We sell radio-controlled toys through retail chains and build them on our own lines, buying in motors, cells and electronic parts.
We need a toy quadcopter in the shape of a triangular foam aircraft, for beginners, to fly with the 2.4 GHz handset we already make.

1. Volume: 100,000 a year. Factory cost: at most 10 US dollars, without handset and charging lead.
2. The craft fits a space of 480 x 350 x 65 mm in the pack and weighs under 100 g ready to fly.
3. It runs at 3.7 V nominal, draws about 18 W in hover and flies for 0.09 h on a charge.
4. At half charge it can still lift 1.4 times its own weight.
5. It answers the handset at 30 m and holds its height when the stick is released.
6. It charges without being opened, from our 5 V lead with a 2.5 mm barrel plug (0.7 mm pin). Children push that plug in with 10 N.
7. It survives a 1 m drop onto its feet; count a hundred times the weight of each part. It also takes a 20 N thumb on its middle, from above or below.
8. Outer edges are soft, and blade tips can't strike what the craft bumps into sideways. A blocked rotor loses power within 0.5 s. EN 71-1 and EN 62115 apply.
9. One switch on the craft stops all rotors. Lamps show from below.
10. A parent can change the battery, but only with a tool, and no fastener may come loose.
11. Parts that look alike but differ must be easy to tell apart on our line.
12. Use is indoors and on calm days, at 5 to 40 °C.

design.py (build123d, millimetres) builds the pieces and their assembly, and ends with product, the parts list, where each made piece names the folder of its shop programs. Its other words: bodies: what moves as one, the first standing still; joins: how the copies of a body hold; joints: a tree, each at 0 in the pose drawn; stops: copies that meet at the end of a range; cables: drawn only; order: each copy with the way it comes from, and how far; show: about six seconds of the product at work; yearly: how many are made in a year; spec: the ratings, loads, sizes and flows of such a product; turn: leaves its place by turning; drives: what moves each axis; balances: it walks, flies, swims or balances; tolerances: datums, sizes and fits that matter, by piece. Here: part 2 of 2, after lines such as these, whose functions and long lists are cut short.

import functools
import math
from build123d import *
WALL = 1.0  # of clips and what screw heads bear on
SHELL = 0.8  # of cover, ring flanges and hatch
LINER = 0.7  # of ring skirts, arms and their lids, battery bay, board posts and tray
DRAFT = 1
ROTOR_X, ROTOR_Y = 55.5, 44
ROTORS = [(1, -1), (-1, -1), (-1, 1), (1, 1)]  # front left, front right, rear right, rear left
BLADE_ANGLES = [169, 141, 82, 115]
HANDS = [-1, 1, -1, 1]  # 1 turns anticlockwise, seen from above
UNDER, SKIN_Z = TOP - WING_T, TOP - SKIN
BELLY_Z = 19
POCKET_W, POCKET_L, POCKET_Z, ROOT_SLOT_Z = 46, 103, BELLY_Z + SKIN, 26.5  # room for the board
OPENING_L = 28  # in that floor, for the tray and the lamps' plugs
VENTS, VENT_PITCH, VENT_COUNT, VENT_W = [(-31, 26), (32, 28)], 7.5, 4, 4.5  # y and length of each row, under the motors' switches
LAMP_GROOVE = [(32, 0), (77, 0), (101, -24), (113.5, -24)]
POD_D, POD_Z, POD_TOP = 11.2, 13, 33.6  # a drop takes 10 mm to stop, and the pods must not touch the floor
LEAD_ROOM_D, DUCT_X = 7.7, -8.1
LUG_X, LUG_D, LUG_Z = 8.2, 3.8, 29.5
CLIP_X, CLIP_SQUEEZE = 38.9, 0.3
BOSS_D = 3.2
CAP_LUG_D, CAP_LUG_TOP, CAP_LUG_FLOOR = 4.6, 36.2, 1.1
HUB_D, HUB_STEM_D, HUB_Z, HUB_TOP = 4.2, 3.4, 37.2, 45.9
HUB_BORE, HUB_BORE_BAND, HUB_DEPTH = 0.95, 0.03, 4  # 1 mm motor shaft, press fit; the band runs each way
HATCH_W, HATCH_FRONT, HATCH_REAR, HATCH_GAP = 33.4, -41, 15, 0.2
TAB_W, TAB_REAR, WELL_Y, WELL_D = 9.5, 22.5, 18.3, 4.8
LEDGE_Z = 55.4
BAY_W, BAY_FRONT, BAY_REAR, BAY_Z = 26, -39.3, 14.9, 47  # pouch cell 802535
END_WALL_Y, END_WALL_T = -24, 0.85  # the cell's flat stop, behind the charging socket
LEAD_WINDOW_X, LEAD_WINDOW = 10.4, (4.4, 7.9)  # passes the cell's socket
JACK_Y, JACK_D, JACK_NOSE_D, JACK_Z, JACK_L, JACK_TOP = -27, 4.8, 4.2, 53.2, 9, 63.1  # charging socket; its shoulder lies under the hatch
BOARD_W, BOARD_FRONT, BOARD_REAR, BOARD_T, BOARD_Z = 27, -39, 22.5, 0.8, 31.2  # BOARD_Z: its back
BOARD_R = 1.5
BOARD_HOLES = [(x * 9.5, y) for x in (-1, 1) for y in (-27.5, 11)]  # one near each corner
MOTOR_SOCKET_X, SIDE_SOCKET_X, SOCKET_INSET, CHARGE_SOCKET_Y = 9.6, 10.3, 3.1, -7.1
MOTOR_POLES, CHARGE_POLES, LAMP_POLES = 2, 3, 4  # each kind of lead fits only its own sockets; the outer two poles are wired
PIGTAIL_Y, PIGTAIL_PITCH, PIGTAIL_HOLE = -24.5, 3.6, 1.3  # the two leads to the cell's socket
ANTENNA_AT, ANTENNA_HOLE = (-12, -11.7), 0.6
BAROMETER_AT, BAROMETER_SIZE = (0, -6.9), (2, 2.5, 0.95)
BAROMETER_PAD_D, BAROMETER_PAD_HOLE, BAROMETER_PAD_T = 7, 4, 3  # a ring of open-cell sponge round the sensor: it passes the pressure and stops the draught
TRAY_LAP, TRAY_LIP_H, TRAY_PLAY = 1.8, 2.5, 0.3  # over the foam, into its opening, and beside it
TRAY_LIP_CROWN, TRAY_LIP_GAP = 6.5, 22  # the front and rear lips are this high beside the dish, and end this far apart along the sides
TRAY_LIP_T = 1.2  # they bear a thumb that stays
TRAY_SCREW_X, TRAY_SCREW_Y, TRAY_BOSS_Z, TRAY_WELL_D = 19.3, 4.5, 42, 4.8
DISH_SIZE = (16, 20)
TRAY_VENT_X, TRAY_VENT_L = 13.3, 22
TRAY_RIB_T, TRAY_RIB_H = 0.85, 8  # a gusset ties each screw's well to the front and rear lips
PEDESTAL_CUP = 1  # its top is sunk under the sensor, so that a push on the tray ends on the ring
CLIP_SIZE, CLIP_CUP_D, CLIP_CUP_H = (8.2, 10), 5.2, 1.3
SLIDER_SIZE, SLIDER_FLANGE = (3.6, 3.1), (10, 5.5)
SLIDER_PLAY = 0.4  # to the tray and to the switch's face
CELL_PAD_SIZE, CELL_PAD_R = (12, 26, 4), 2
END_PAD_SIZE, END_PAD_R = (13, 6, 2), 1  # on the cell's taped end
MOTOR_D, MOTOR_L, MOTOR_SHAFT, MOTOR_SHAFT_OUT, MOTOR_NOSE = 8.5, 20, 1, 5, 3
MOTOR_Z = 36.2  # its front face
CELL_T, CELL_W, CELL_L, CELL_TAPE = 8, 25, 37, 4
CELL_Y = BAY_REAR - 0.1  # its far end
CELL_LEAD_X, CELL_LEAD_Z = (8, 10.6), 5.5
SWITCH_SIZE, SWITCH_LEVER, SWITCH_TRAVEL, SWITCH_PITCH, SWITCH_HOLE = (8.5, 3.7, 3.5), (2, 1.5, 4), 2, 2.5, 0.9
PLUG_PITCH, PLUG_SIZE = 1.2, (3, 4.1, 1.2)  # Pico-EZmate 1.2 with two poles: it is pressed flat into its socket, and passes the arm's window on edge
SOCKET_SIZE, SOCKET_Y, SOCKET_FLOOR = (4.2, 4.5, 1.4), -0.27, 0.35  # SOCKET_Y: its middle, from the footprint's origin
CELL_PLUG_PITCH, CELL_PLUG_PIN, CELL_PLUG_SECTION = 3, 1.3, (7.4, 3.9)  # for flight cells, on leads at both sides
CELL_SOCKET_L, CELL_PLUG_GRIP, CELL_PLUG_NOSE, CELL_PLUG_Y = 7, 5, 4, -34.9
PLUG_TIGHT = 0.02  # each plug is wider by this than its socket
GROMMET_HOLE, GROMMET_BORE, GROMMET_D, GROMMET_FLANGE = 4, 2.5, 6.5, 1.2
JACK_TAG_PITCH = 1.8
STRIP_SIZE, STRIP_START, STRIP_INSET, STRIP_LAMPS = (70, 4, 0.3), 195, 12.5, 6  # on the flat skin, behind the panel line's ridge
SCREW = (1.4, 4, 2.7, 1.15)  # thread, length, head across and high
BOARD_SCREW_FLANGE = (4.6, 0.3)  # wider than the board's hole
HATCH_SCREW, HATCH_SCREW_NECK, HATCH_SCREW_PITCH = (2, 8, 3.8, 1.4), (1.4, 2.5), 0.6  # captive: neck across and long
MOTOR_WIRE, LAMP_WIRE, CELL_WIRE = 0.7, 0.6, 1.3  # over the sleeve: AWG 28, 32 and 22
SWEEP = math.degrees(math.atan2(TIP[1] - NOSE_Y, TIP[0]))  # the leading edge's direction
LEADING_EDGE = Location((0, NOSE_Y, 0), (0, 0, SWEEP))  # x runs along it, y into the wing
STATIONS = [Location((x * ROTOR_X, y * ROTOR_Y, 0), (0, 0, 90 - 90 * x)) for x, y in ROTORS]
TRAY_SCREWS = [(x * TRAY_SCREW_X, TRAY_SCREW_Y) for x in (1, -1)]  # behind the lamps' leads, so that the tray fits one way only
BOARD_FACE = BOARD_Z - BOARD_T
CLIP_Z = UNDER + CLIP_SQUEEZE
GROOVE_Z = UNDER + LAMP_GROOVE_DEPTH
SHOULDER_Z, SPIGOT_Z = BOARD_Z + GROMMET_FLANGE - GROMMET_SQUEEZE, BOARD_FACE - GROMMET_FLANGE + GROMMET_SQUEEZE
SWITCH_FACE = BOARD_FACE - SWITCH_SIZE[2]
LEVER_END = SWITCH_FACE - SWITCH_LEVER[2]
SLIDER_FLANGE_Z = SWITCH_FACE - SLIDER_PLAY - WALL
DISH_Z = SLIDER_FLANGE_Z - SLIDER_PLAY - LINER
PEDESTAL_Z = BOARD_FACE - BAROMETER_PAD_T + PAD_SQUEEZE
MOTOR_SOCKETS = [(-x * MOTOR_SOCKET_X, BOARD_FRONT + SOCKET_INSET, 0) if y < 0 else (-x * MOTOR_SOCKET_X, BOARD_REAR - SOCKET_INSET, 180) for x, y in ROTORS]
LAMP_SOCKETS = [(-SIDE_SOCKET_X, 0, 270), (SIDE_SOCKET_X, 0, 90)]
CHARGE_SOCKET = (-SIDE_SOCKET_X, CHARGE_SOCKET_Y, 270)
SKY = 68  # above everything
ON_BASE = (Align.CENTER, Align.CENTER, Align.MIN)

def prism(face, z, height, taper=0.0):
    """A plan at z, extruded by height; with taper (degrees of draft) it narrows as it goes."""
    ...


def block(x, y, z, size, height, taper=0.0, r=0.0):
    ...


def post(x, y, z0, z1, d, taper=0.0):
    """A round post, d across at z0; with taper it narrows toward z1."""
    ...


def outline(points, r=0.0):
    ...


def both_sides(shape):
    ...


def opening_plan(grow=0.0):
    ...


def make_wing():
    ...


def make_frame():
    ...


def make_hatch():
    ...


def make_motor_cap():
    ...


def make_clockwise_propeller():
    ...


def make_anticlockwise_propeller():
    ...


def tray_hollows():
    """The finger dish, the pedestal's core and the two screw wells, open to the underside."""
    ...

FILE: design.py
@functools.cache
def make_tray():
    end = OPENING_L / 2 - TRAY_PLAY - LINER / 2
    with BuildPart() as gusset:
        with BuildSketch(Plane((TRAY_SCREW_X, 0, BELLY_Z), x_dir=(0, 1, 0), z_dir=(1, 0, 0))):
            add(outline([(-end, 0), (end, 0), (end, TRAY_LIP_H - 0.2), (TRAY_SCREW_Y, TRAY_RIB_H), (0, TRAY_RIB_H), (-end, TRAY_LIP_H - 0.2)]))
        extrude(amount=WALL, both=True)
        add(block(TRAY_SCREW_X, 0, BELLY_Z, (TRAY_RIB_T, OPENING_L), TRAY_RIB_H + 1, DRAFT / 2), mode=Mode.INTERSECT)
    with BuildPart() as lips:  # they locate it in the foam, and carry a finger's push from the dish to the gussets
        add(prism(opening_plan(-TRAY_PLAY), BELLY_Z, TRAY_LIP_CROWN, DRAFT / 2))
        add(prism(opening_plan(-TRAY_PLAY - TRAY_LIP_T), BELLY_Z, TRAY_LIP_CROWN, -DRAFT / 2), mode=Mode.SUBTRACT)
        add(block(0, 0, BELLY_Z, (POCKET_W, TRAY_LIP_GAP), TRAY_LIP_CROWN, -DRAFT), mode=Mode.SUBTRACT)
        with BuildSketch(Plane.XZ):
            side = [(POCKET_W / 2, 0), (POCKET_W / 2, TRAY_LIP_H), (TRAY_SCREW_X + TRAY_RIB_T, TRAY_LIP_H), (DISH_SIZE[0] / 2, TRAY_LIP_CROWN)]
            add(outline([(s * x, BELLY_Z + z) for s in (1, -1) for x, z in side[::s]]))
        extrude(amount=OPENING_L, both=True, mode=Mode.INTERSECT)
    with BuildPart() as tray:
        add(prism(opening_plan(TRAY_LAP), BELLY_Z, -LINER))
        add(lips.part)
        add(block(0, 0, DISH_Z + LINER, [s + 2 * LINER - 0.2 for s in DISH_SIZE], BELLY_Z - DISH_Z - LINER, -10, 2.7))
        add([post(x, y, TRAY_BOSS_Z + 0.6, BELLY_Z, TRAY_WELL_D, -DRAFT / 2) for x, y in TRAY_SCREWS])
        add(both_sides(gusset.part))
        add(post(*BAROMETER_AT, PEDESTAL_Z, DISH_Z, BAROMETER_PAD_D, -DRAFT))
        add(post(*BAROMETER_AT, PEDESTAL_Z - PEDESTAL_CUP, PEDESTAL_Z, BAROMETER_PAD_D - 2 * WALL, -DRAFT), mode=Mode.SUBTRACT)
        add(tray_hollows(), mode=Mode.SUBTRACT)
        for x, y in TRAY_SCREWS:  # a pilot for the frame's boss
            add([post(x, y, TRAY_BOSS_Z, TRAY_BOSS_Z + 1, BOSS_D + 0.2, -8), post(x, y, BELLY_Z, SKY, SCREW[0] + 0.3)], mode=Mode.SUBTRACT)
        with BuildSketch():
            Rectangle(SLIDER_SIZE[0] + SWITCH_TRAVEL + 2 * SLIDER_PLAY, SLIDER_SIZE[1] + 2 * SLIDER_PLAY)
            with Locations((TRAY_VENT_X, 0), (-TRAY_VENT_X, 0)):
                SlotOverall(TRAY_VENT_L, VENT_W, rotation=90)
        extrude(amount=SKY, mode=Mode.SUBTRACT)
    return tray.part


@functools.cache
def make_wing_clip():
    """Its straight edge lies beside the spoke's lug, which stops it turning. z = 0 meets the boss."""
    with BuildPart() as clip:
        with BuildSketch() as plate:
            with Locations((CLIP_SIZE[0] / 2 - CLIP_CUP_D / 2, 0)):
                Rectangle(*CLIP_SIZE)
            fillet(plate.vertices().group_by(Axis.X)[-1], 4)
            fillet(plate.vertices().group_by(Axis.X)[0], 1)
        extrude(amount=-WALL)
        add(post(0, 0, -WALL, -WALL - CLIP_CUP_H, CLIP_CUP_D - 0.1, DRAFT))
        with Locations(Plane.XY.offset(-WALL - CLIP_CUP_H).rotated((180, 0, 0))):
            CounterBoreHole(SCREW[0] / 2 + 0.1, SCREW[2] / 2 + 0.2, CLIP_CUP_H)
    return clip.part


def lever_seat():
    """For the switch's lever, press fit, with a lead-in."""
    seat, top = [s - 0.04 for s in SWITCH_LEVER[:2]], SLIDER_FLANGE_Z + WALL
    return block(0, 0, LEVER_END, seat, top - LEVER_END) + block(0, 0, top - 0.3, seat, 0.3, -20)


@functools.cache
def make_slider():
    """A short cap on the switch's lever; its flange lies between the switch's face and the tray."""
    with BuildPart() as slider:
        add(block(0, 0, SLIDER_FLANGE_Z, SLIDER_FLANGE, WALL, r=1))
        add(block(0, 0, SLIDER_FLANGE_Z, SLIDER_SIZE, LEVER_END - SHELL - SLIDER_FLANGE_Z, DRAFT, 0.6))
        chamfer(slider.faces().sort_by(Axis.Z)[0].edges(), 0.3)
        add(lever_seat(), mode=Mode.SUBTRACT)
    return slider.part


def make_barometer_pad():
    with BuildPart() as pad:
        Cylinder(BAROMETER_PAD_D / 2, BAROMETER_PAD_T, align=ON_BASE)
        Hole(BAROMETER_PAD_HOLE / 2)
    return pad.part


def sponge(size, r):
    with BuildPart() as pad:
        with BuildSketch():
            RectangleRounded(*size[:2], r)
        extrude(amount=size[2])
    return pad.part


def make_cell_pad():
    return sponge(CELL_PAD_SIZE, CELL_PAD_R)


def make_cell_end_pad():
    return sponge(END_PAD_SIZE, END_PAD_R)


# Flight board. It is drawn parts upward and fitted turned over about y, so its x is the craft's -x.


def board_holes():
    """x, y and diameter, on the craft's axes."""
    holes = [(x, y, GROMMET_HOLE) for x, y in BOARD_HOLES] + [(k * SWITCH_PITCH, 0, SWITCH_HOLE) for k in (-1, 0, 1)]
    return holes + [(s * PIGTAIL_PITCH / 2, PIGTAIL_Y, PIGTAIL_HOLE) for s in (-1, 1)] + [(*ANTENNA_AT, ANTENNA_HOLE)]


def make_flight_board():
    with BuildPart() as board:
        with BuildSketch():
            with Locations((0, (BOARD_FRONT + BOARD_REAR) / 2)):
                RectangleRounded(BOARD_W, BOARD_REAR - BOARD_FRONT, BOARD_R)
            for x, y, d in board_holes():
                with Locations((-x, y)):
                    Circle(d / 2, mode=Mode.SUBTRACT)
        extrude(amount=BOARD_T)
    return board.part


# Bought parts


def make_motor_can():
    with BuildPart() as can:
        with Locations((0, 0, -MOTOR_L)):
            Cylinder(MOTOR_D / 2, MOTOR_L, align=ON_BASE)
        fillet(can.edges().group_by(Axis.Z)[-1], 0.4)
        Cylinder(MOTOR_NOSE / 2, 0.5, align=ON_BASE)
        with Locations((0, 0, -MOTOR_L)):
            Cylinder(MOTOR_D / 2 - 0.5, 0.8, mode=Mode.SUBTRACT)  # the brush cap lies inside the rim
        with Locations((0, 0, 0.5)):
            Hole(MOTOR_SHAFT / 2 + 0.03, MOTOR_L - 1.5)
    return can.part


def make_motor_shaft():
    with BuildPart() as shaft:
        with Locations((0, 0, 3 - MOTOR_L)):
            Cylinder(MOTOR_SHAFT / 2, MOTOR_SHAFT_OUT + MOTOR_L - 3, align=ON_BASE)
        chamfer(shaft.edges().group_by(Axis.Z)[-1], 0.1)
    return shaft.part


def make_cell():
    with BuildPart() as cell:
        add(block(0, (CELL_TAPE - CELL_L) / 2, 0, (CELL_W, CELL_L - CELL_TAPE), CELL_T))
        fillet(cell.edges().filter_by(Axis.Y), 2)
        chamfer(cell.faces().sort_by(Axis.Y)[-1].edges(), 0.4)
        add(block(0, CELL_TAPE / 2 - CELL_L, 0.8, (CELL_W - 2, CELL_TAPE), CELL_T - 1.6))  # the taped protection board
    return cell.part


def make_charging_socket():
    with BuildPart() as jack:
        Cylinder(JACK_D / 2, JACK_L, align=ON_BASE)
        chamfer(jack.edges().group_by(Axis.Z)[0], 0.3)
        Cylinder(JACK_NOSE_D / 2, JACK_TOP - JACK_Z, align=ON_BASE)
        with Locations((0, 0, JACK_TOP - JACK_Z)):
            Hole(1.4, 8)
        Cylinder(0.35, JACK_L - 1, align=ON_BASE)
        add([block(s * JACK_TAG_PITCH / 2, 0, 0, (0.3, 1), -2) for s in (-1, 1)])
    return jack.part


def make_barometer():
    with BuildPart() as sensor:
        Box(*BAROMETER_SIZE, align=ON_BASE)
    return sensor.part


def make_switch_body():
    length, width, height = SWITCH_SIZE
    with BuildPart() as body:
        Box(length - 0.4, width - 0.4, height, align=ON_BASE)
        add(block(0, 0, 0.8, (length, width), height - 0.8))  # the steel frame folded round the base
        add(block(0, 0, height, (SWITCH_LEVER[0] + SWITCH_TRAVEL + 0.2, SWITCH_LEVER[1] + 0.2), -1), mode=Mode.SUBTRACT)
        add([block(k * SWITCH_PITCH, 0, 0.8, (0.6, 0.4), -4) for k in (-1, 0, 1)])
    return body.part


def make_switch_lever():
    with BuildPart() as lever:  # at the end of its travel that is off
        add(block(-SWITCH_TRAVEL / 2, 0, SWITCH_SIZE[2] - 0.95, SWITCH_LEVER[:2], SWITCH_LEVER[2] + 0.95))
    return lever.part


def widened(size, poles):
    return size[0] + (poles - 2) * PLUG_PITCH, size[1]


def blades(poles):
    return [block((k - (poles - 1) / 2) * PLUG_PITCH, SOCKET_Y + 0.6, SOCKET_FLOOR, (0.2, 1), 0.8) for k in range(poles)]


def plug_body(poles, grow=0.0):
    """The housing, with the two ears that key it; its leads leave toward -y."""
    width, length = widened(PLUG_SIZE, poles)
    mouth = SOCKET_Y - SOCKET_SIZE[1] / 2
    return block(0, mouth + length / 2, SOCKET_FLOOR, (width - 0.4, length), PLUG_SIZE[2]) + block(0, mouth + length - 0.8, SOCKET_FLOOR, (width + grow, 1.6), PLUG_SIZE[2])


def socket(poles):
    with BuildPart() as part:
        add(block(0, SOCKET_Y, 0, widened(SOCKET_SIZE, poles), SOCKET_SIZE[2]))
        add(plug_body(poles), mode=Mode.SUBTRACT)
        add(blades(poles))
    return part.part


def plug(poles):
    with BuildPart() as part:
        add(plug_body(poles, PLUG_TIGHT))
        add(blades(poles), mode=Mode.SUBTRACT)
    return part.part


def cell_plug_nose(grow=0.0):
    """Two corners are cut off it, so that it goes in one way only."""
    width, thick = (s - 1.2 + grow for s in CELL_PLUG_SECTION)
    with BuildPart() as nose:
        add(block(0, 0, 0, (width, thick), CELL_PLUG_NOSE))
        chamfer(nose.edges().filter_by(Axis.Z).group_by(Axis.X)[-1], 0.7)
    return nose.part


def cell_pins():
    return [post(s * CELL_PLUG_PITCH / 2, 0, CELL_PLUG_NOSE, 0.5, CELL_PLUG_PIN) for s in (-1, 1)]


def make_cell_socket():
    with BuildPart() as part:
        add(block(0, 0, 0, CELL_PLUG_SECTION, CELL_SOCKET_L, r=0.6))
        add(cell_plug_nose(), mode=Mode.SUBTRACT)
        add(cell_pins())
    return part.part


def make_cell_plug():
    with BuildPart() as part:
        add([block(0, 0, 0, CELL_PLUG_SECTION, -CELL_PLUG_GRIP, r=0.6), cell_plug_nose(PLUG_TIGHT)])
        add(cell_pins(), mode=Mode.SUBTRACT)
    return part.part


def make_board_grommet():
    with BuildPart() as grommet:
        with Locations((0, 0, GROMMET_FLANGE / 2), (0, 0, -BOARD_T - GROMMET_FLANGE / 2)):
            Cylinder(GROMMET_D / 2, GROMMET_FLANGE)
        fillet(grommet.edges(), 0.4 * GROMMET_FLANGE)
        with Locations((0, 0, -BOARD_T / 2)):
            Cylinder(GROMMET_HOLE / 2, BOARD_T)
        Hole(GROMMET_BORE / 2)
    return grommet.part


def make_led_strip():
    length, width, thick = STRIP_SIZE
    with BuildPart() as strip:
        add(block(0, 0, 0, (length, width), -thick))
        with Locations((0, 0, -thick - 0.35)), GridLocations(length / STRIP_LAMPS, 0, STRIP_LAMPS, 1):
            Box(3.5, 2.8, 0.7)
    return strip.part


def tapping_screw(d, length, head_d, head_h, flange=None, neck=None):
    """flange: across and thick, a washer that is part of the head; neck: across and long, a thin shank between head and thread."""
    shank = [(d / 2, -neck[1] - 0.3), (neck[0] / 2, -neck[1]), (neck[0] / 2, 0)] if neck else [(d / 2, 0)]
    rim = [(flange[0] / 2, 0), (flange[0] / 2, flange[1]), (head_d / 2, flange[1])] if flange else [(head_d / 2, 0)]
    point = [(0.3 * d, -length), (d / 2, 0.4 * d - length)] if neck else [(0.15, -length), (d / 2, 0.8 * d - length)]
    with BuildPart() as screw:
        with BuildSketch(Plane.XZ) as section:
            add(outline([(0, -length), *point, *shank, *rim, (head_d / 2, head_h), (0, head_h)]))
            fillet(section.vertices().group_by(Axis.Y)[-1].sort_by(Axis.X)[-1], head_h / 2)
        revolve(axis=Axis.Z)
        add([block(0, 0, head_h, size, -0.6 * head_h) for size in ((0.55 * head_d, 0.4), (0.4, 0.55 * head_d))], mode=Mode.SUBTRACT)
    return screw.part


def lead(points, d, colour):
    """A wire along a polyline whose corners are bent at a radius of three diameters or more."""
    points, radius = [Vector(p) for p in points], 3.2 * d
    ways = [(b - a).normalized() for a, b in zip(points, points[1:])]
    through = [(points[0], ways[0])]
    for corner, a, b in zip(points[1:], ways, ways[1:]):
        back = radius * math.tan(math.radians(a.get_angle(b)) / 2)
        middle = corner + (b - a).normalized() * (math.hypot(radius, back) - radius)
        through += [(corner - a * back, a), (middle, (a + b).normalized()), (corner + b * back, b)]
    through.append((points[-1], ways[-1]))
    apart = through[:1] + [b for a, b in zip(through, through[1:]) if (b[0] - a[0]).length > 0.1]
    return {"d": d, "finish": f"{colour} plastic", "through": [["airframe", list(at), list(way)] for at, way in apart]}


def mouths(place, poles):
    """Where the plus and the minus lead enter the plug at that place."""
    return [(place * Pos(s * (poles - 1) * PLUG_PITCH / 2, SOCKET_Y - SOCKET_SIZE[1] / 2, SOCKET_FLOOR + PLUG_SIZE[2] / 2)).position for s in (-1, 1)]


def motor_leads(k):
    """From the brush cap up the duct, along the arm and through its window to the plug, with which the motor comes."""
    (sx, sy), ends = ROTORS[k], mouths(MOTOR_PLUGS[k], MOTOR_POLES)
    low, rise = POD_Z + LINER + 0.5, DUCT_X + LINER + 1
    for end, colour in zip(ends, ("red", "blue") if HANDS[k] < 0 else ("white", "black")):
        y = sy * (ROTOR_Y + math.copysign(0.55, MOTOR_SOCKET_X - abs(end.X)))
        arm = [(-1.6, MOTOR_Z - MOTOR_L + 0.4), (-1.6, low), (rise, low), (rise, end.Z)]
        yield lead([*((sx * (ROTOR_X + u), y, z) for u, z in arm), (end.X, y, end.Z), end], MOTOR_WIRE, colour)


def lamp_leads(sx):
    """From the plug, ahead of the tray's screw well, up the belly's slit and through the three pads to the strip."""
    high = GROOVE_Z - LAMP_WIRE
    for start, colour in zip(mouths(LAMP_PLUGS[sx < 0], LAMP_POLES), ("red", "black")):
        side = math.copysign(LAMP_WIRE / 2, start.Y)
        points = [(20, side, start.Z), (LAMP_GROOVE[0][0], side, high), *((x + side * 0.5, y + side, high) for x, y in LAMP_GROOVE[1:-1])]
        points.append((LAMP_GROOVE[-1][0], LAMP_GROOVE[-1][1] + side, SKIN_Z - LAMP_WIRE))
        yield lead([start, *((sx * x, y, z) for x, y, z in points)], LAMP_WIRE, colour)

def cell_leads():
    """The cell's own leads arch over to its plug. The board's two lie in a loop under the bay, whose slack lets the socket rise 25 mm, clear of the cover."""
    z, start_z, over, under = BAY_Z + CELL_PLUG_SECTION[1] / 2, BAY_Z + CELL_LEAD_Z, LEDGE_Z + 2.2, BOARD_Z + 6
    for s, x, colour in zip((1, -1), CELL_LEAD_X, ("red", "black")):
        y, tail, rise, turn = CELL_PLUG_Y + s * CELL_PLUG_PITCH / 2, CELL_PLUG_X - CELL_PLUG_GRIP, LEAD_WINDOW_X + 0.7 * (1 + s), BAY_FRONT - 7.7 - s
        yield lead([(x, CELL_Y - CELL_L, start_z), (x, END_WALL_Y, start_z), (x, y, over), (tail - 4.4, y, over), (tail - 4.4, y, z), (tail, y, z)], CELL_WIRE, colour)
        pad = -s * PIGTAIL_PITCH / 2
        loop = [(pad, PIGTAIL_Y, BOARD_Z), (pad, PIGTAIL_Y, under), (pad, turn, under), (rise, turn, under), (rise, y, under), (rise, y, z)]
        yield lead([*loop, (CELL_PLUG_X + CELL_SOCKET_L, y, z)], CELL_WIRE, colour)


def charging_leads():
    """From the charging socket's tags down its tube, aft under the bay and round the board's edge to the plug."""
    z, out = BAY_Z - 5, BOARD_W / 2 + 3
    for end, colour in zip(mouths(CHARGE_PLUG, CHARGE_POLES), ("red", "black")):
        x = math.copysign(JACK_TAG_PITCH / 2, CHARGE_SOCKET_Y - end.Y)
        yield lead([(x, JACK_Y, JACK_Z - 2), (x, JACK_Y, z), (x, end.Y, z), (out, end.Y, z), (out, end.Y, end.Z), end], MOTOR_WIRE, colour)


def antenna():
    (x, y), z = ANTENNA_AT, BOARD_FACE - 5
    return lead([(x, y, BOARD_FACE), (x, y, z), (x, y - 26, z)], LAMP_WIRE, "grey")


# Places

OVER = Rot(0, 180, 0)
MOTORS = [station * Pos(Z=MOTOR_Z) for station in STATIONS]
PROPELLERS = [Location((x * ROTOR_X, y * ROTOR_Y, 0), (0, 0, angle)) for (x, y), angle in zip(ROTORS, BLADE_ANGLES)]
BOARD = Pos(Z=BOARD_Z) * OVER
MOTOR_PLUGS, LAMP_PLUGS, (CHARGE_PLUG,) = ([BOARD * Location((x, y, BOARD_T), (0, 0, turn)) for x, y, turn in spots] for spots in (MOTOR_SOCKETS, LAMP_SOCKETS, [CHARGE_SOCKET]))
CELL_PLUG_X = (CELL_PLUG_GRIP - CELL_SOCKET_L) / 2
CELL_PLUG = Plane((CELL_PLUG_X, CELL_PLUG_Y, BAY_Z + CELL_PLUG_SECTION[1] / 2), x_dir=(0, 1, 0), z_dir=(1, 0, 0)).location
STRIP_AT = (LEADING_EDGE * Pos(STRIP_START + STRIP_SIZE[0] / 2, STRIP_INSET)).position
STRIPS = [Location((s * STRIP_AT.X, STRIP_AT.Y, SKIN_Z), (0, 0, 90 + s * (SWEEP - 90))) for s in (1, -1)]

if __name__ == "__main__":
    can, shaft, strip = make_motor_can(), make_motor_shaft(), make_led_strip()
    motor_socket, motor_plug, lamp_socket, lamp_plug = socket(MOTOR_POLES), plug(MOTOR_POLES), socket(LAMP_POLES), plug(LAMP_POLES)
    screw, board_screw, grommet = tapping_screw(*SCREW), tapping_screw(*SCREW, flange=BOARD_SCREW_FLANGE), make_board_grommet()
    assembly = Compound(children=[
        Location() * make_frame(),  # Frame-1
        Location() * make_wing(),  # Wing-1
        Location() * make_hatch(),  # Hatch-1
        Location() * make_tray(),  # Tray-1
        *[place * make_motor_cap() for place in STATIONS],  # Motor cap
        *[place * make_clockwise_propeller() for place in PROPELLERS[0::2]],  # Clockwise propeller
        *[place * make_anticlockwise_propeller() for place in PROPELLERS[1::2]],  # Anticlockwise propeller
        *[place * Pos(CLIP_X, 0, CLIP_Z) * make_wing_clip() for place in STATIONS],  # Wing clip
        *[place * can for place in MOTORS[0::2]],  # Motor can
        *[place * shaft for place in MOTORS[0::2]],  # Motor shaft
        *[place * can for place in MOTORS[1::2]],  # Anticlockwise motor can
        *[place * shaft for place in MOTORS[1::2]],  # Anticlockwise motor shaft
        BOARD * make_flight_board(),  # Flight board-1
        *[Pos(x, y, BOARD_Z) * grommet for x, y in BOARD_HOLES],  # Board grommet
        Pos(*BAROMETER_AT, BOARD_FACE) * OVER * make_barometer(),  # Barometer-1
        Pos(*BAROMETER_AT, BOARD_FACE) * OVER * make_barometer_pad(),  # Barometer pad-1
        Pos(Z=BOARD_FACE) * OVER * make_switch_body(),  # Switch body-1
        Pos(Z=BOARD_FACE) * OVER * make_switch_lever(),  # Switch lever-1
        Pos(SWITCH_TRAVEL / 2, 0, 0) * make_slider(),  # Slider-1
        *[place * motor_socket for place in MOTOR_PLUGS],  # Socket
        *[place * motor_plug for place in MOTOR_PLUGS],  # Plug
        *[place * lamp_socket for place in LAMP_PLUGS],  # Lamp socket
        *[place * lamp_plug for place in LAMP_PLUGS],  # Lamp plug
        CHARGE_PLUG * socket(CHARGE_POLES),  # Charging lead socket-1
        CHARGE_PLUG * plug(CHARGE_POLES),  # Charging lead plug-1
        CELL_PLUG * make_cell_socket(),  # Cell socket-1
        CELL_PLUG * make_cell_plug(),  # Cell plug-1
        Pos(0, CELL_Y, BAY_Z) * make_cell(),  # Cell-1
        Pos(0, CELL_Y - (CELL_L - CELL_TAPE) / 2, BAY_Z + CELL_T) * make_cell_pad(),  # Cell pad-1
        Pos(0, CELL_Y - CELL_L, BAY_Z + CELL_T / 2) * Rot(X=90) * make_cell_end_pad(),  # Cell end pad-1
        Pos(0, JACK_Y, JACK_Z) * make_charging_socket(),  # Charging socket-1
        *[place * strip for place in STRIPS],  # LED strip
        *[place * Pos(LUG_X, 0, POD_TOP + CAP_LUG_FLOOR) * screw for place in STATIONS],  # Cap screw
        *[Pos(x, y, SPIGOT_Z) * OVER * board_screw for x, y in BOARD_HOLES],  # Board screw
        *[place * Pos(CLIP_X, 0, CLIP_Z - WALL) * OVER * screw for place in STATIONS],  # Clip screw
        *[Pos(x, y, TRAY_BOSS_Z - WALL) * OVER * screw for x, y in TRAY_SCREWS],  # Tray screw
        Pos(0, WELL_Y, LEDGE_Z + WALL) * tapping_screw(*HATCH_SCREW, neck=HATCH_SCREW_NECK),  # Hatch screw-1
    ])

BLACK, FOAM_BLACK = "#1d1d1e plastic", "#303031 plastic"
MOTOR = "coreless motor 8.5 x 20, shaft 1, 3.7 V, 46000 rpm"
CLOCKWISE, ANTICLOCKWISE = f"{MOTOR}, clockwise, red and blue leads of 90 mm", f"{MOTOR}, anticlockwise, white and black leads of 90 mm"  # too short for the diagonal socket
SWITCH = "slide switch SPDT, 8.5 x 3.7, 2 mm travel, lever 4"
ROTOR_NAMES = ["front left rotor", "front right rotor", "rear right rotor", "rear left rotor"]
PROPELLER_NAMES = ["Clockwise propeller-1", "Anticlockwise propeller-1", "Clockwise propeller-2", "Anticlockwise propeller-2"]
CANS, SHAFTS = ([f"{hand} {part}-{k}" for k in (1, 2) for hand in ("Motor", "Anticlockwise motor")] for part in ("can", "shaft"))
UP, DOWN = [0, 0, 1], [0, 0, -1]


def copies(name, count=4):
    return [f"{name}-{k + 1}" for k in range(count)]


SOCKET_NAMES = [*copies("Socket"), *copies("Lamp socket", 2), "Charging lead socket-1"]
PLUG_NAMES = [*copies("Plug"), *copies("Lamp plug", 2), "Charging lead plug-1"]

product = {
    "name": "Foam delta-wing toy quadcopter",
    "yearly": 100000,
    "pieces": {
        "Frame": {"folder": "frame", "material": "PP", "finish": BLACK},
        "Wing": {"folder": "wing", "material": "foam", "finish": FOAM_BLACK},
        "Hatch": {"folder": "hatch", "material": "PP", "finish": BLACK},
        "Tray": {"folder": "tray", "material": "PP", "finish": BLACK},
        "Motor cap": {"folder": "motor_cap", "material": "PP", "finish": BLACK},
        "Clockwise propeller": {"folder": "clockwise_propeller", "material": "PP", "finish": BLACK},
        "Anticlockwise propeller": {"folder": "anticlockwise_propeller", "material": "PP", "finish": BLACK},
        "Wing clip": {"folder": "wing_clip", "material": "PP", "finish": BLACK},
        "Slider": {"folder": "slider", "material": "PP", "finish": BLACK},
        "Cell pad": {"folder": "cell_pad", "material": "foam", "finish": "dark grey foam"},
        "Cell end pad": {"folder": "cell_end_pad", "material": "foam", "finish": "dark grey foam"},
        "Barometer pad": {"folder": "barometer_pad", "material": "foam", "finish": "dark grey foam"},
        "Flight board": {"folder": "flight_board", "material": "FR4", "finish": "green"},
        "Motor can": {"bought": CLOCKWISE, "material": "steel, nickel plated", "finish": "nickel", "grams": 5.47},
        "Motor shaft": {"bought": CLOCKWISE, "material": "stainless steel", "finish": "steel", "grams": 0.18},
        "Anticlockwise motor can": {"bought": ANTICLOCKWISE, "material": "steel, nickel plated", "finish": "nickel", "grams": 5.47},
        "Anticlockwise motor shaft": {"bought": ANTICLOCKWISE, "material": "stainless steel", "finish": "steel", "grams": 0.18},
        "Board grommet": {"bought": "rubber grommet for a 4 mm hole, 4 x 2.5, 0.8 mm panel", "material": "rubber", "finish": "black rubber", "grams": 0.1},
        "Switch body": {"bought": SWITCH, "material": "zinc steel", "finish": "zinc steel", "grams": 0.24},
        "Switch lever": {"bought": SWITCH, "material": "pom", "finish": "black plastic", "grams": 0.04},
        "Barometer": {"bought": "pressure sensor BMP280, 2 x 2.5, 3 V", "material": "stainless steel", "finish": "steel", "grams": 0.01},
        "Socket": {"bought": "board socket Pico-EZmate 1.2, 2 poles, keyed, 3 A", "material": "PA6", "finish": "black plastic", "grams": 0.03},
        "Plug": {"bought": "crimp plug Pico-EZmate 1.2, 2 poles, keyed, 3 A", "material": "PA6", "finish": "white plastic", "grams": 0.025},
        "Lamp socket": {"bought": "board socket Pico-EZmate 1.2, 4 poles, keyed, 2 A", "material": "PA6", "finish": "black plastic", "grams": 0.05},
        "Lamp plug": {"bought": "crimp plug Pico-EZmate 1.2, 4 poles, keyed, 2 A", "material": "PA6", "finish": "white plastic", "grams": 0.045},
        "Charging lead socket": {"bought": "board socket Pico-EZmate 1.2, 3 poles, keyed, 2 A", "material": "PA6", "finish": "black plastic", "grams": 0.04},
        "Charging lead plug": {"bought": "crimp plug Pico-EZmate 1.2, 3 poles, keyed, 2 A", "material": "PA6", "finish": "white plastic", "grams": 0.035},
        "Cell socket": {"bought": "cable socket 3 mm pitch, 2 round pins of 1.3 mm, keyed, 15 A", "material": "PA6", "finish": "red plastic", "grams": 0.35},
        "Cell plug": {"bought": "cable plug 3 mm pitch, 2 poles, keyed, 15 A", "material": "PA6", "finish": "red plastic", "grams": 0.4},
        # Its protection board reads the thermistor itself and cuts off on heat, over-current and high or low voltage, so two leads suffice.
        "Cell": {"bought": "lithium polymer pouch cell 802535, 3.7 V, 500 mAh, 25C, with protection board and thermistor", "material": "cell in aluminium foil", "finish": "aluminium", "grams": 13},
        "Charging socket": {"bought": "DC charging socket 2.5 x 0.7, solder tags, 5 V 1 A", "material": "brass", "finish": "nickel", "grams": 0.35},
        "LED strip": {"bought": "self-adhesive LED strip 4 x 70, 6 lamps with resistors, 3.7 V 0.15 W", "material": "polyimide", "finish": "white plastic", "grams": 0.2},
        "Cap screw": {"bought": "TAPPING 1.4x4", "finish": "nickel"},
        "Board screw": {"bought": "flanged tapping screw 1.4 x 4, flange 4.6", "material": "steel", "finish": "nickel", "grams": 0.11,
                        "threads": [{"male": True, "d": SCREW[0], "pitch": -0.45, "from": [0, 0, 0], "to": [0, 0, -SCREW[1]]}]},
        "Clip screw": {"bought": "TAPPING 1.4x4", "finish": "blackened steel"},
        "Tray screw": {"bought": "TAPPING 1.4x4", "finish": "blackened steel"},
        # Captive: its thread is driven through the hatch's hole, in which the neck then turns freely. Undone, it lifts the hatch and stays in it.
        "Hatch screw": {"bought": "captive tapping screw 2 x 8, neck 1.4 x 2.5", "material": "steel", "finish": "blackened steel", "grams": 0.25,
                        "threads": [{"male": True, "d": HATCH_SCREW[0], "pitch": -HATCH_SCREW_PITCH, "from": [0, 0, -HATCH_SCREW_NECK[1]], "to": [0, 0, -HATCH_SCREW[1]]}]},
    },
    "bodies": {
        "airframe": ["Frame-1"],
        **{name: [shaft_name, propeller_name] for name, shaft_name, propeller_name in zip(ROTOR_NAMES, SHAFTS, PROPELLER_NAMES)},
        "slider": ["Switch lever-1", "Slider-1"],
    },
    "joins": [
        *[[name, "Frame-1", "press"] for name in CANS],
        *[[name, "Frame-1", "snap"] for name in copies("Motor cap")],
        *[[a, b, "press"] for a, b in zip([*copies("Motor cap"), *PROPELLER_NAMES], [*CANS, *SHAFTS])],
        *[[name, "Flight board-1", "solder"] for name in [*SOCKET_NAMES, "Switch body-1", "Barometer-1"]],
        *[[name, "Flight board-1", "snap"] for name in copies("Board grommet")],
        *[[a, b, "press"] for a, b in zip([*PLUG_NAMES, "Cell plug-1"], [*SOCKET_NAMES, "Cell socket-1"])],  # friction ribs hold each plug
        ["Cell socket-1", "Frame-1", "rests"],  # on the bay's floor, between its leads
        *[[name, "Wing-1", "glue"] for name in copies("LED strip", 2)],  # adhesive backing
        *[[name, "Cell-1", "glue"] for name in ("Cell pad-1", "Cell end pad-1")],  # adhesive backing
        ["Barometer pad-1", "Flight board-1", "glue"],  # adhesive backing
        ["Charging socket-1", "Frame-1", "press"],  # a light push fit: the tube's floor and the hatch take the plug's force
        ["Slider-1", "Switch lever-1", "press"],  # a light push fit: the tray traps the slider's flange
    ],
    # Only its press fit holds a propeller, so the bore is gauged: it grips the shaft at both limits.
    "tolerances": {name: {"features": [{"at": [0, 0, HUB_Z + HUB_DEPTH / 2], "size": [-HUB_BORE_BAND, HUB_BORE_BAND]}]} for name in ("Clockwise propeller", "Anticlockwise propeller")},
    "joints": [
        *[{"name": name, "type": "hinge", "on": "airframe", "moves": name, "at": list(place.position), "axis": UP} for name, place in zip(ROTOR_NAMES, MOTORS)],
        {"name": "power", "type": "slide", "on": "airframe", "moves": "slider", "at": [0, 0, SWITCH_FACE], "axis": [-1, 0, 0], "range": [0, SWITCH_TRAVEL]},
    ],
    "stops": [{"joint": "power", "at": at, "between": ["Switch lever-1", "Switch body-1"]} for at in (0, SWITCH_TRAVEL)],
    # Direct drive: 0.75 mN m an ampere, 0.46 ohm, 0.15 A unloaded; the motor's working current of 2.2 A gives 1.5 mN m, which lifts 108 g on four rotors.
    # Hover at 83 g takes 1.15 mN m at 16,900 rpm and 1.7 A. The controller holds each motor to 2.8 A, or 2 mN m: 144 g of lift, 1.7 times the weight.
    # With 0.08 ohm in cell and plug and 0.09 in each motor's circuit, full throttle lifts 129 g at half charge (3.85 V) and 122 g at 3.7 V.
    "drives": [{"joint": name, "by": [a, b], "rated": 0.0015, "peak": 0.002, "speed": 22200 * 6, "brake": False} for name, a, b in zip(ROTOR_NAMES, CANS, SHAFTS)],
    "balances": True,
    # Rail VBAT: the cell, 3.7 V, 12.5 A, by its 15 A plug and two leads to J1; it gives 4.9 A in hover (the motors are pulsed at two thirds) and 11.3 A at most.
    # Rail +3V0: regulator U4, 3.0 V, 0.2 A, behind the power switch SW1; it feeds controller U1, radio U2, inertial sensor U3, barometer U5 and the shunts' amplifiers.
    # Motors 1 to 4: MOSFETs Q1 to Q4 (25 V, 4 milliohm, each with a flyback diode), 3 A sockets J2 to J5, two leads each along its arm. The board's print names their colours beside each socket.
    # Each MOSFET's source has a 20 milliohm shunt, R16 to R19, with an amplifier of gain 20, U7 to U10 (0.4 V an ampere). U1 reads them in every pulse: it limits the current, and stops all motors 0.2 s after one is blocked.
    # Rail VLAMP: VBAT behind the resettable 0.2 A fuse F1; LED strips, 0.08 A: MOSFET Q5, four-pole sockets J6 and J7, two leads each, pinched in three slit pads under the wing.
    # Rail VUSB: the charging socket, 5 V from a USB lead, by two leads and a three-pole plug that fits only J8; charger U6 gives the cell 0.25 A up to 4.2 V.
    # Antenna: a 30 mm wire at AE1.
    # Stop: SW1 takes the supply from the controller, and the gates' pull-down resistors then cut all four motors.
    "cables": [*(wire for k in range(4) for wire in motor_leads(k)), *lamp_leads(1), *lamp_leads(-1), *cell_leads(), *charging_leads(), antenna()],
    "order": [
        {"put": ["Frame-1"]},
        *[{"put": [a, b], "from": UP, "travel": 40} for a, b in zip(CANS, SHAFTS)],  # each plug goes on edge through its arm's window
        {"put": copies("Motor cap"), "from": UP, "travel": 40},
        {"put": copies("Cap screw"), "from": UP, "travel": 30},
        {"put": ["Charging socket-1"], "from": UP, "travel": 20},  # its plug goes down the tube first
        {"group": "board", "steps": [
            {"put": ["Flight board-1"]},
            {"put": ["Barometer-1"], "from": DOWN, "travel": 10},
            {"put": SOCKET_NAMES, "from": DOWN, "travel": 10},
            {"put": ["Switch body-1", "Switch lever-1"], "from": DOWN, "travel": 10},
            {"put": ["Barometer pad-1"], "from": DOWN, "travel": 10},
            {"put": ["Slider-1"], "from": DOWN, "travel": 10},
            {"put": copies("Board grommet"), "from": UP, "travel": 10},
        ]},
        {"put": ["@board"], "from": DOWN, "travel": 45},  # the cell's socket, on the board's leads, goes up through the window in the bay's floor
        {"put": copies("Board screw"), "from": DOWN, "travel": 40},
        {"put": [*copies("Plug"), "Charging lead plug-1"], "from": DOWN, "travel": 35},
        {"group": "wing", "steps": [{"put": ["Wing-1"]}, {"put": copies("LED strip", 2), "from": DOWN, "travel": 35}]},
        {"put": ["@wing"], "from": DOWN, "travel": 55},
        {"put": copies("Wing clip"), "from": DOWN, "travel": 35},
        {"put": copies("Clip screw"), "from": DOWN, "travel": 40},
        {"put": copies("Lamp plug", 2), "from": DOWN, "travel": 35},
        {"put": ["Tray-1"], "from": DOWN, "travel": 40},
        {"put": copies("Tray screw", 2), "from": DOWN, "travel": 40},
        {"put": PROPELLER_NAMES, "from": UP, "travel": 30},
        {"group": "cell", "steps": [{"put": ["Cell-1"]}, {"put": ["Cell pad-1"], "from": UP, "travel": 10}, {"put": ["Cell end pad-1"], "from": [0, -1, 0], "travel": 10}]},
        {"group": "cell plug", "steps": [{"put": ["Cell socket-1"]}, {"put": ["Cell plug-1"], "from": [-1, 0, 0], "travel": 10}]},  # joined above the bay
        {"put": ["@cell"], "from": UP, "travel": 25},
        {"put": ["@cell plug"], "from": UP, "travel": 25},
        {"put": ["Hatch-1"], "turn": {"at": [0, HATCH_FRONT, JACK_TOP], "axis": [1, 0, 0], "angle": 20}, "path": [[0, 3, 1], [0, 0, 20]]},
        {"put": ["Hatch screw-1"], "from": UP, "travel": 20},
    ],
    "show": [
        {"move": {"power": SWITCH_TRAVEL}, "seconds": 0.5},
        {"light": True, "seconds": 0.5},
        {"move": {name: 360 * hand for name, hand in zip(ROTOR_NAMES, HANDS)}, "seconds": 1.2},
        {"move": {name: 2160 * hand for name, hand in zip(ROTOR_NAMES, HANDS)}, "seconds": 2, "steady": True},
        {"move": {name: 3960 * hand + 360 for name, hand in zip(ROTOR_NAMES, HANDS)}, "seconds": 2, "steady": True},
    ],
    "spec": {
        "size": [420, 315, None], "grams": 83, "volts": 3.7, "watts": 18, "run_hours": 0.09,
        "loads": [
            {"on": "Motor can-1", "newtons": 6, "way": DOWN, "at": list(MOTORS[0].position)},  # a drop from 1 m onto the legs: a hundred times its weight
            {"on": "Hatch-1", "newtons": 20, "way": DOWN, "at": [0, 0, JACK_TOP]},  # a thumb
            {"on": "Charging socket-1", "newtons": 10, "way": DOWN, "at": [0, JACK_Y, JACK_TOP]},  # the plug going in
        ],
    },
}
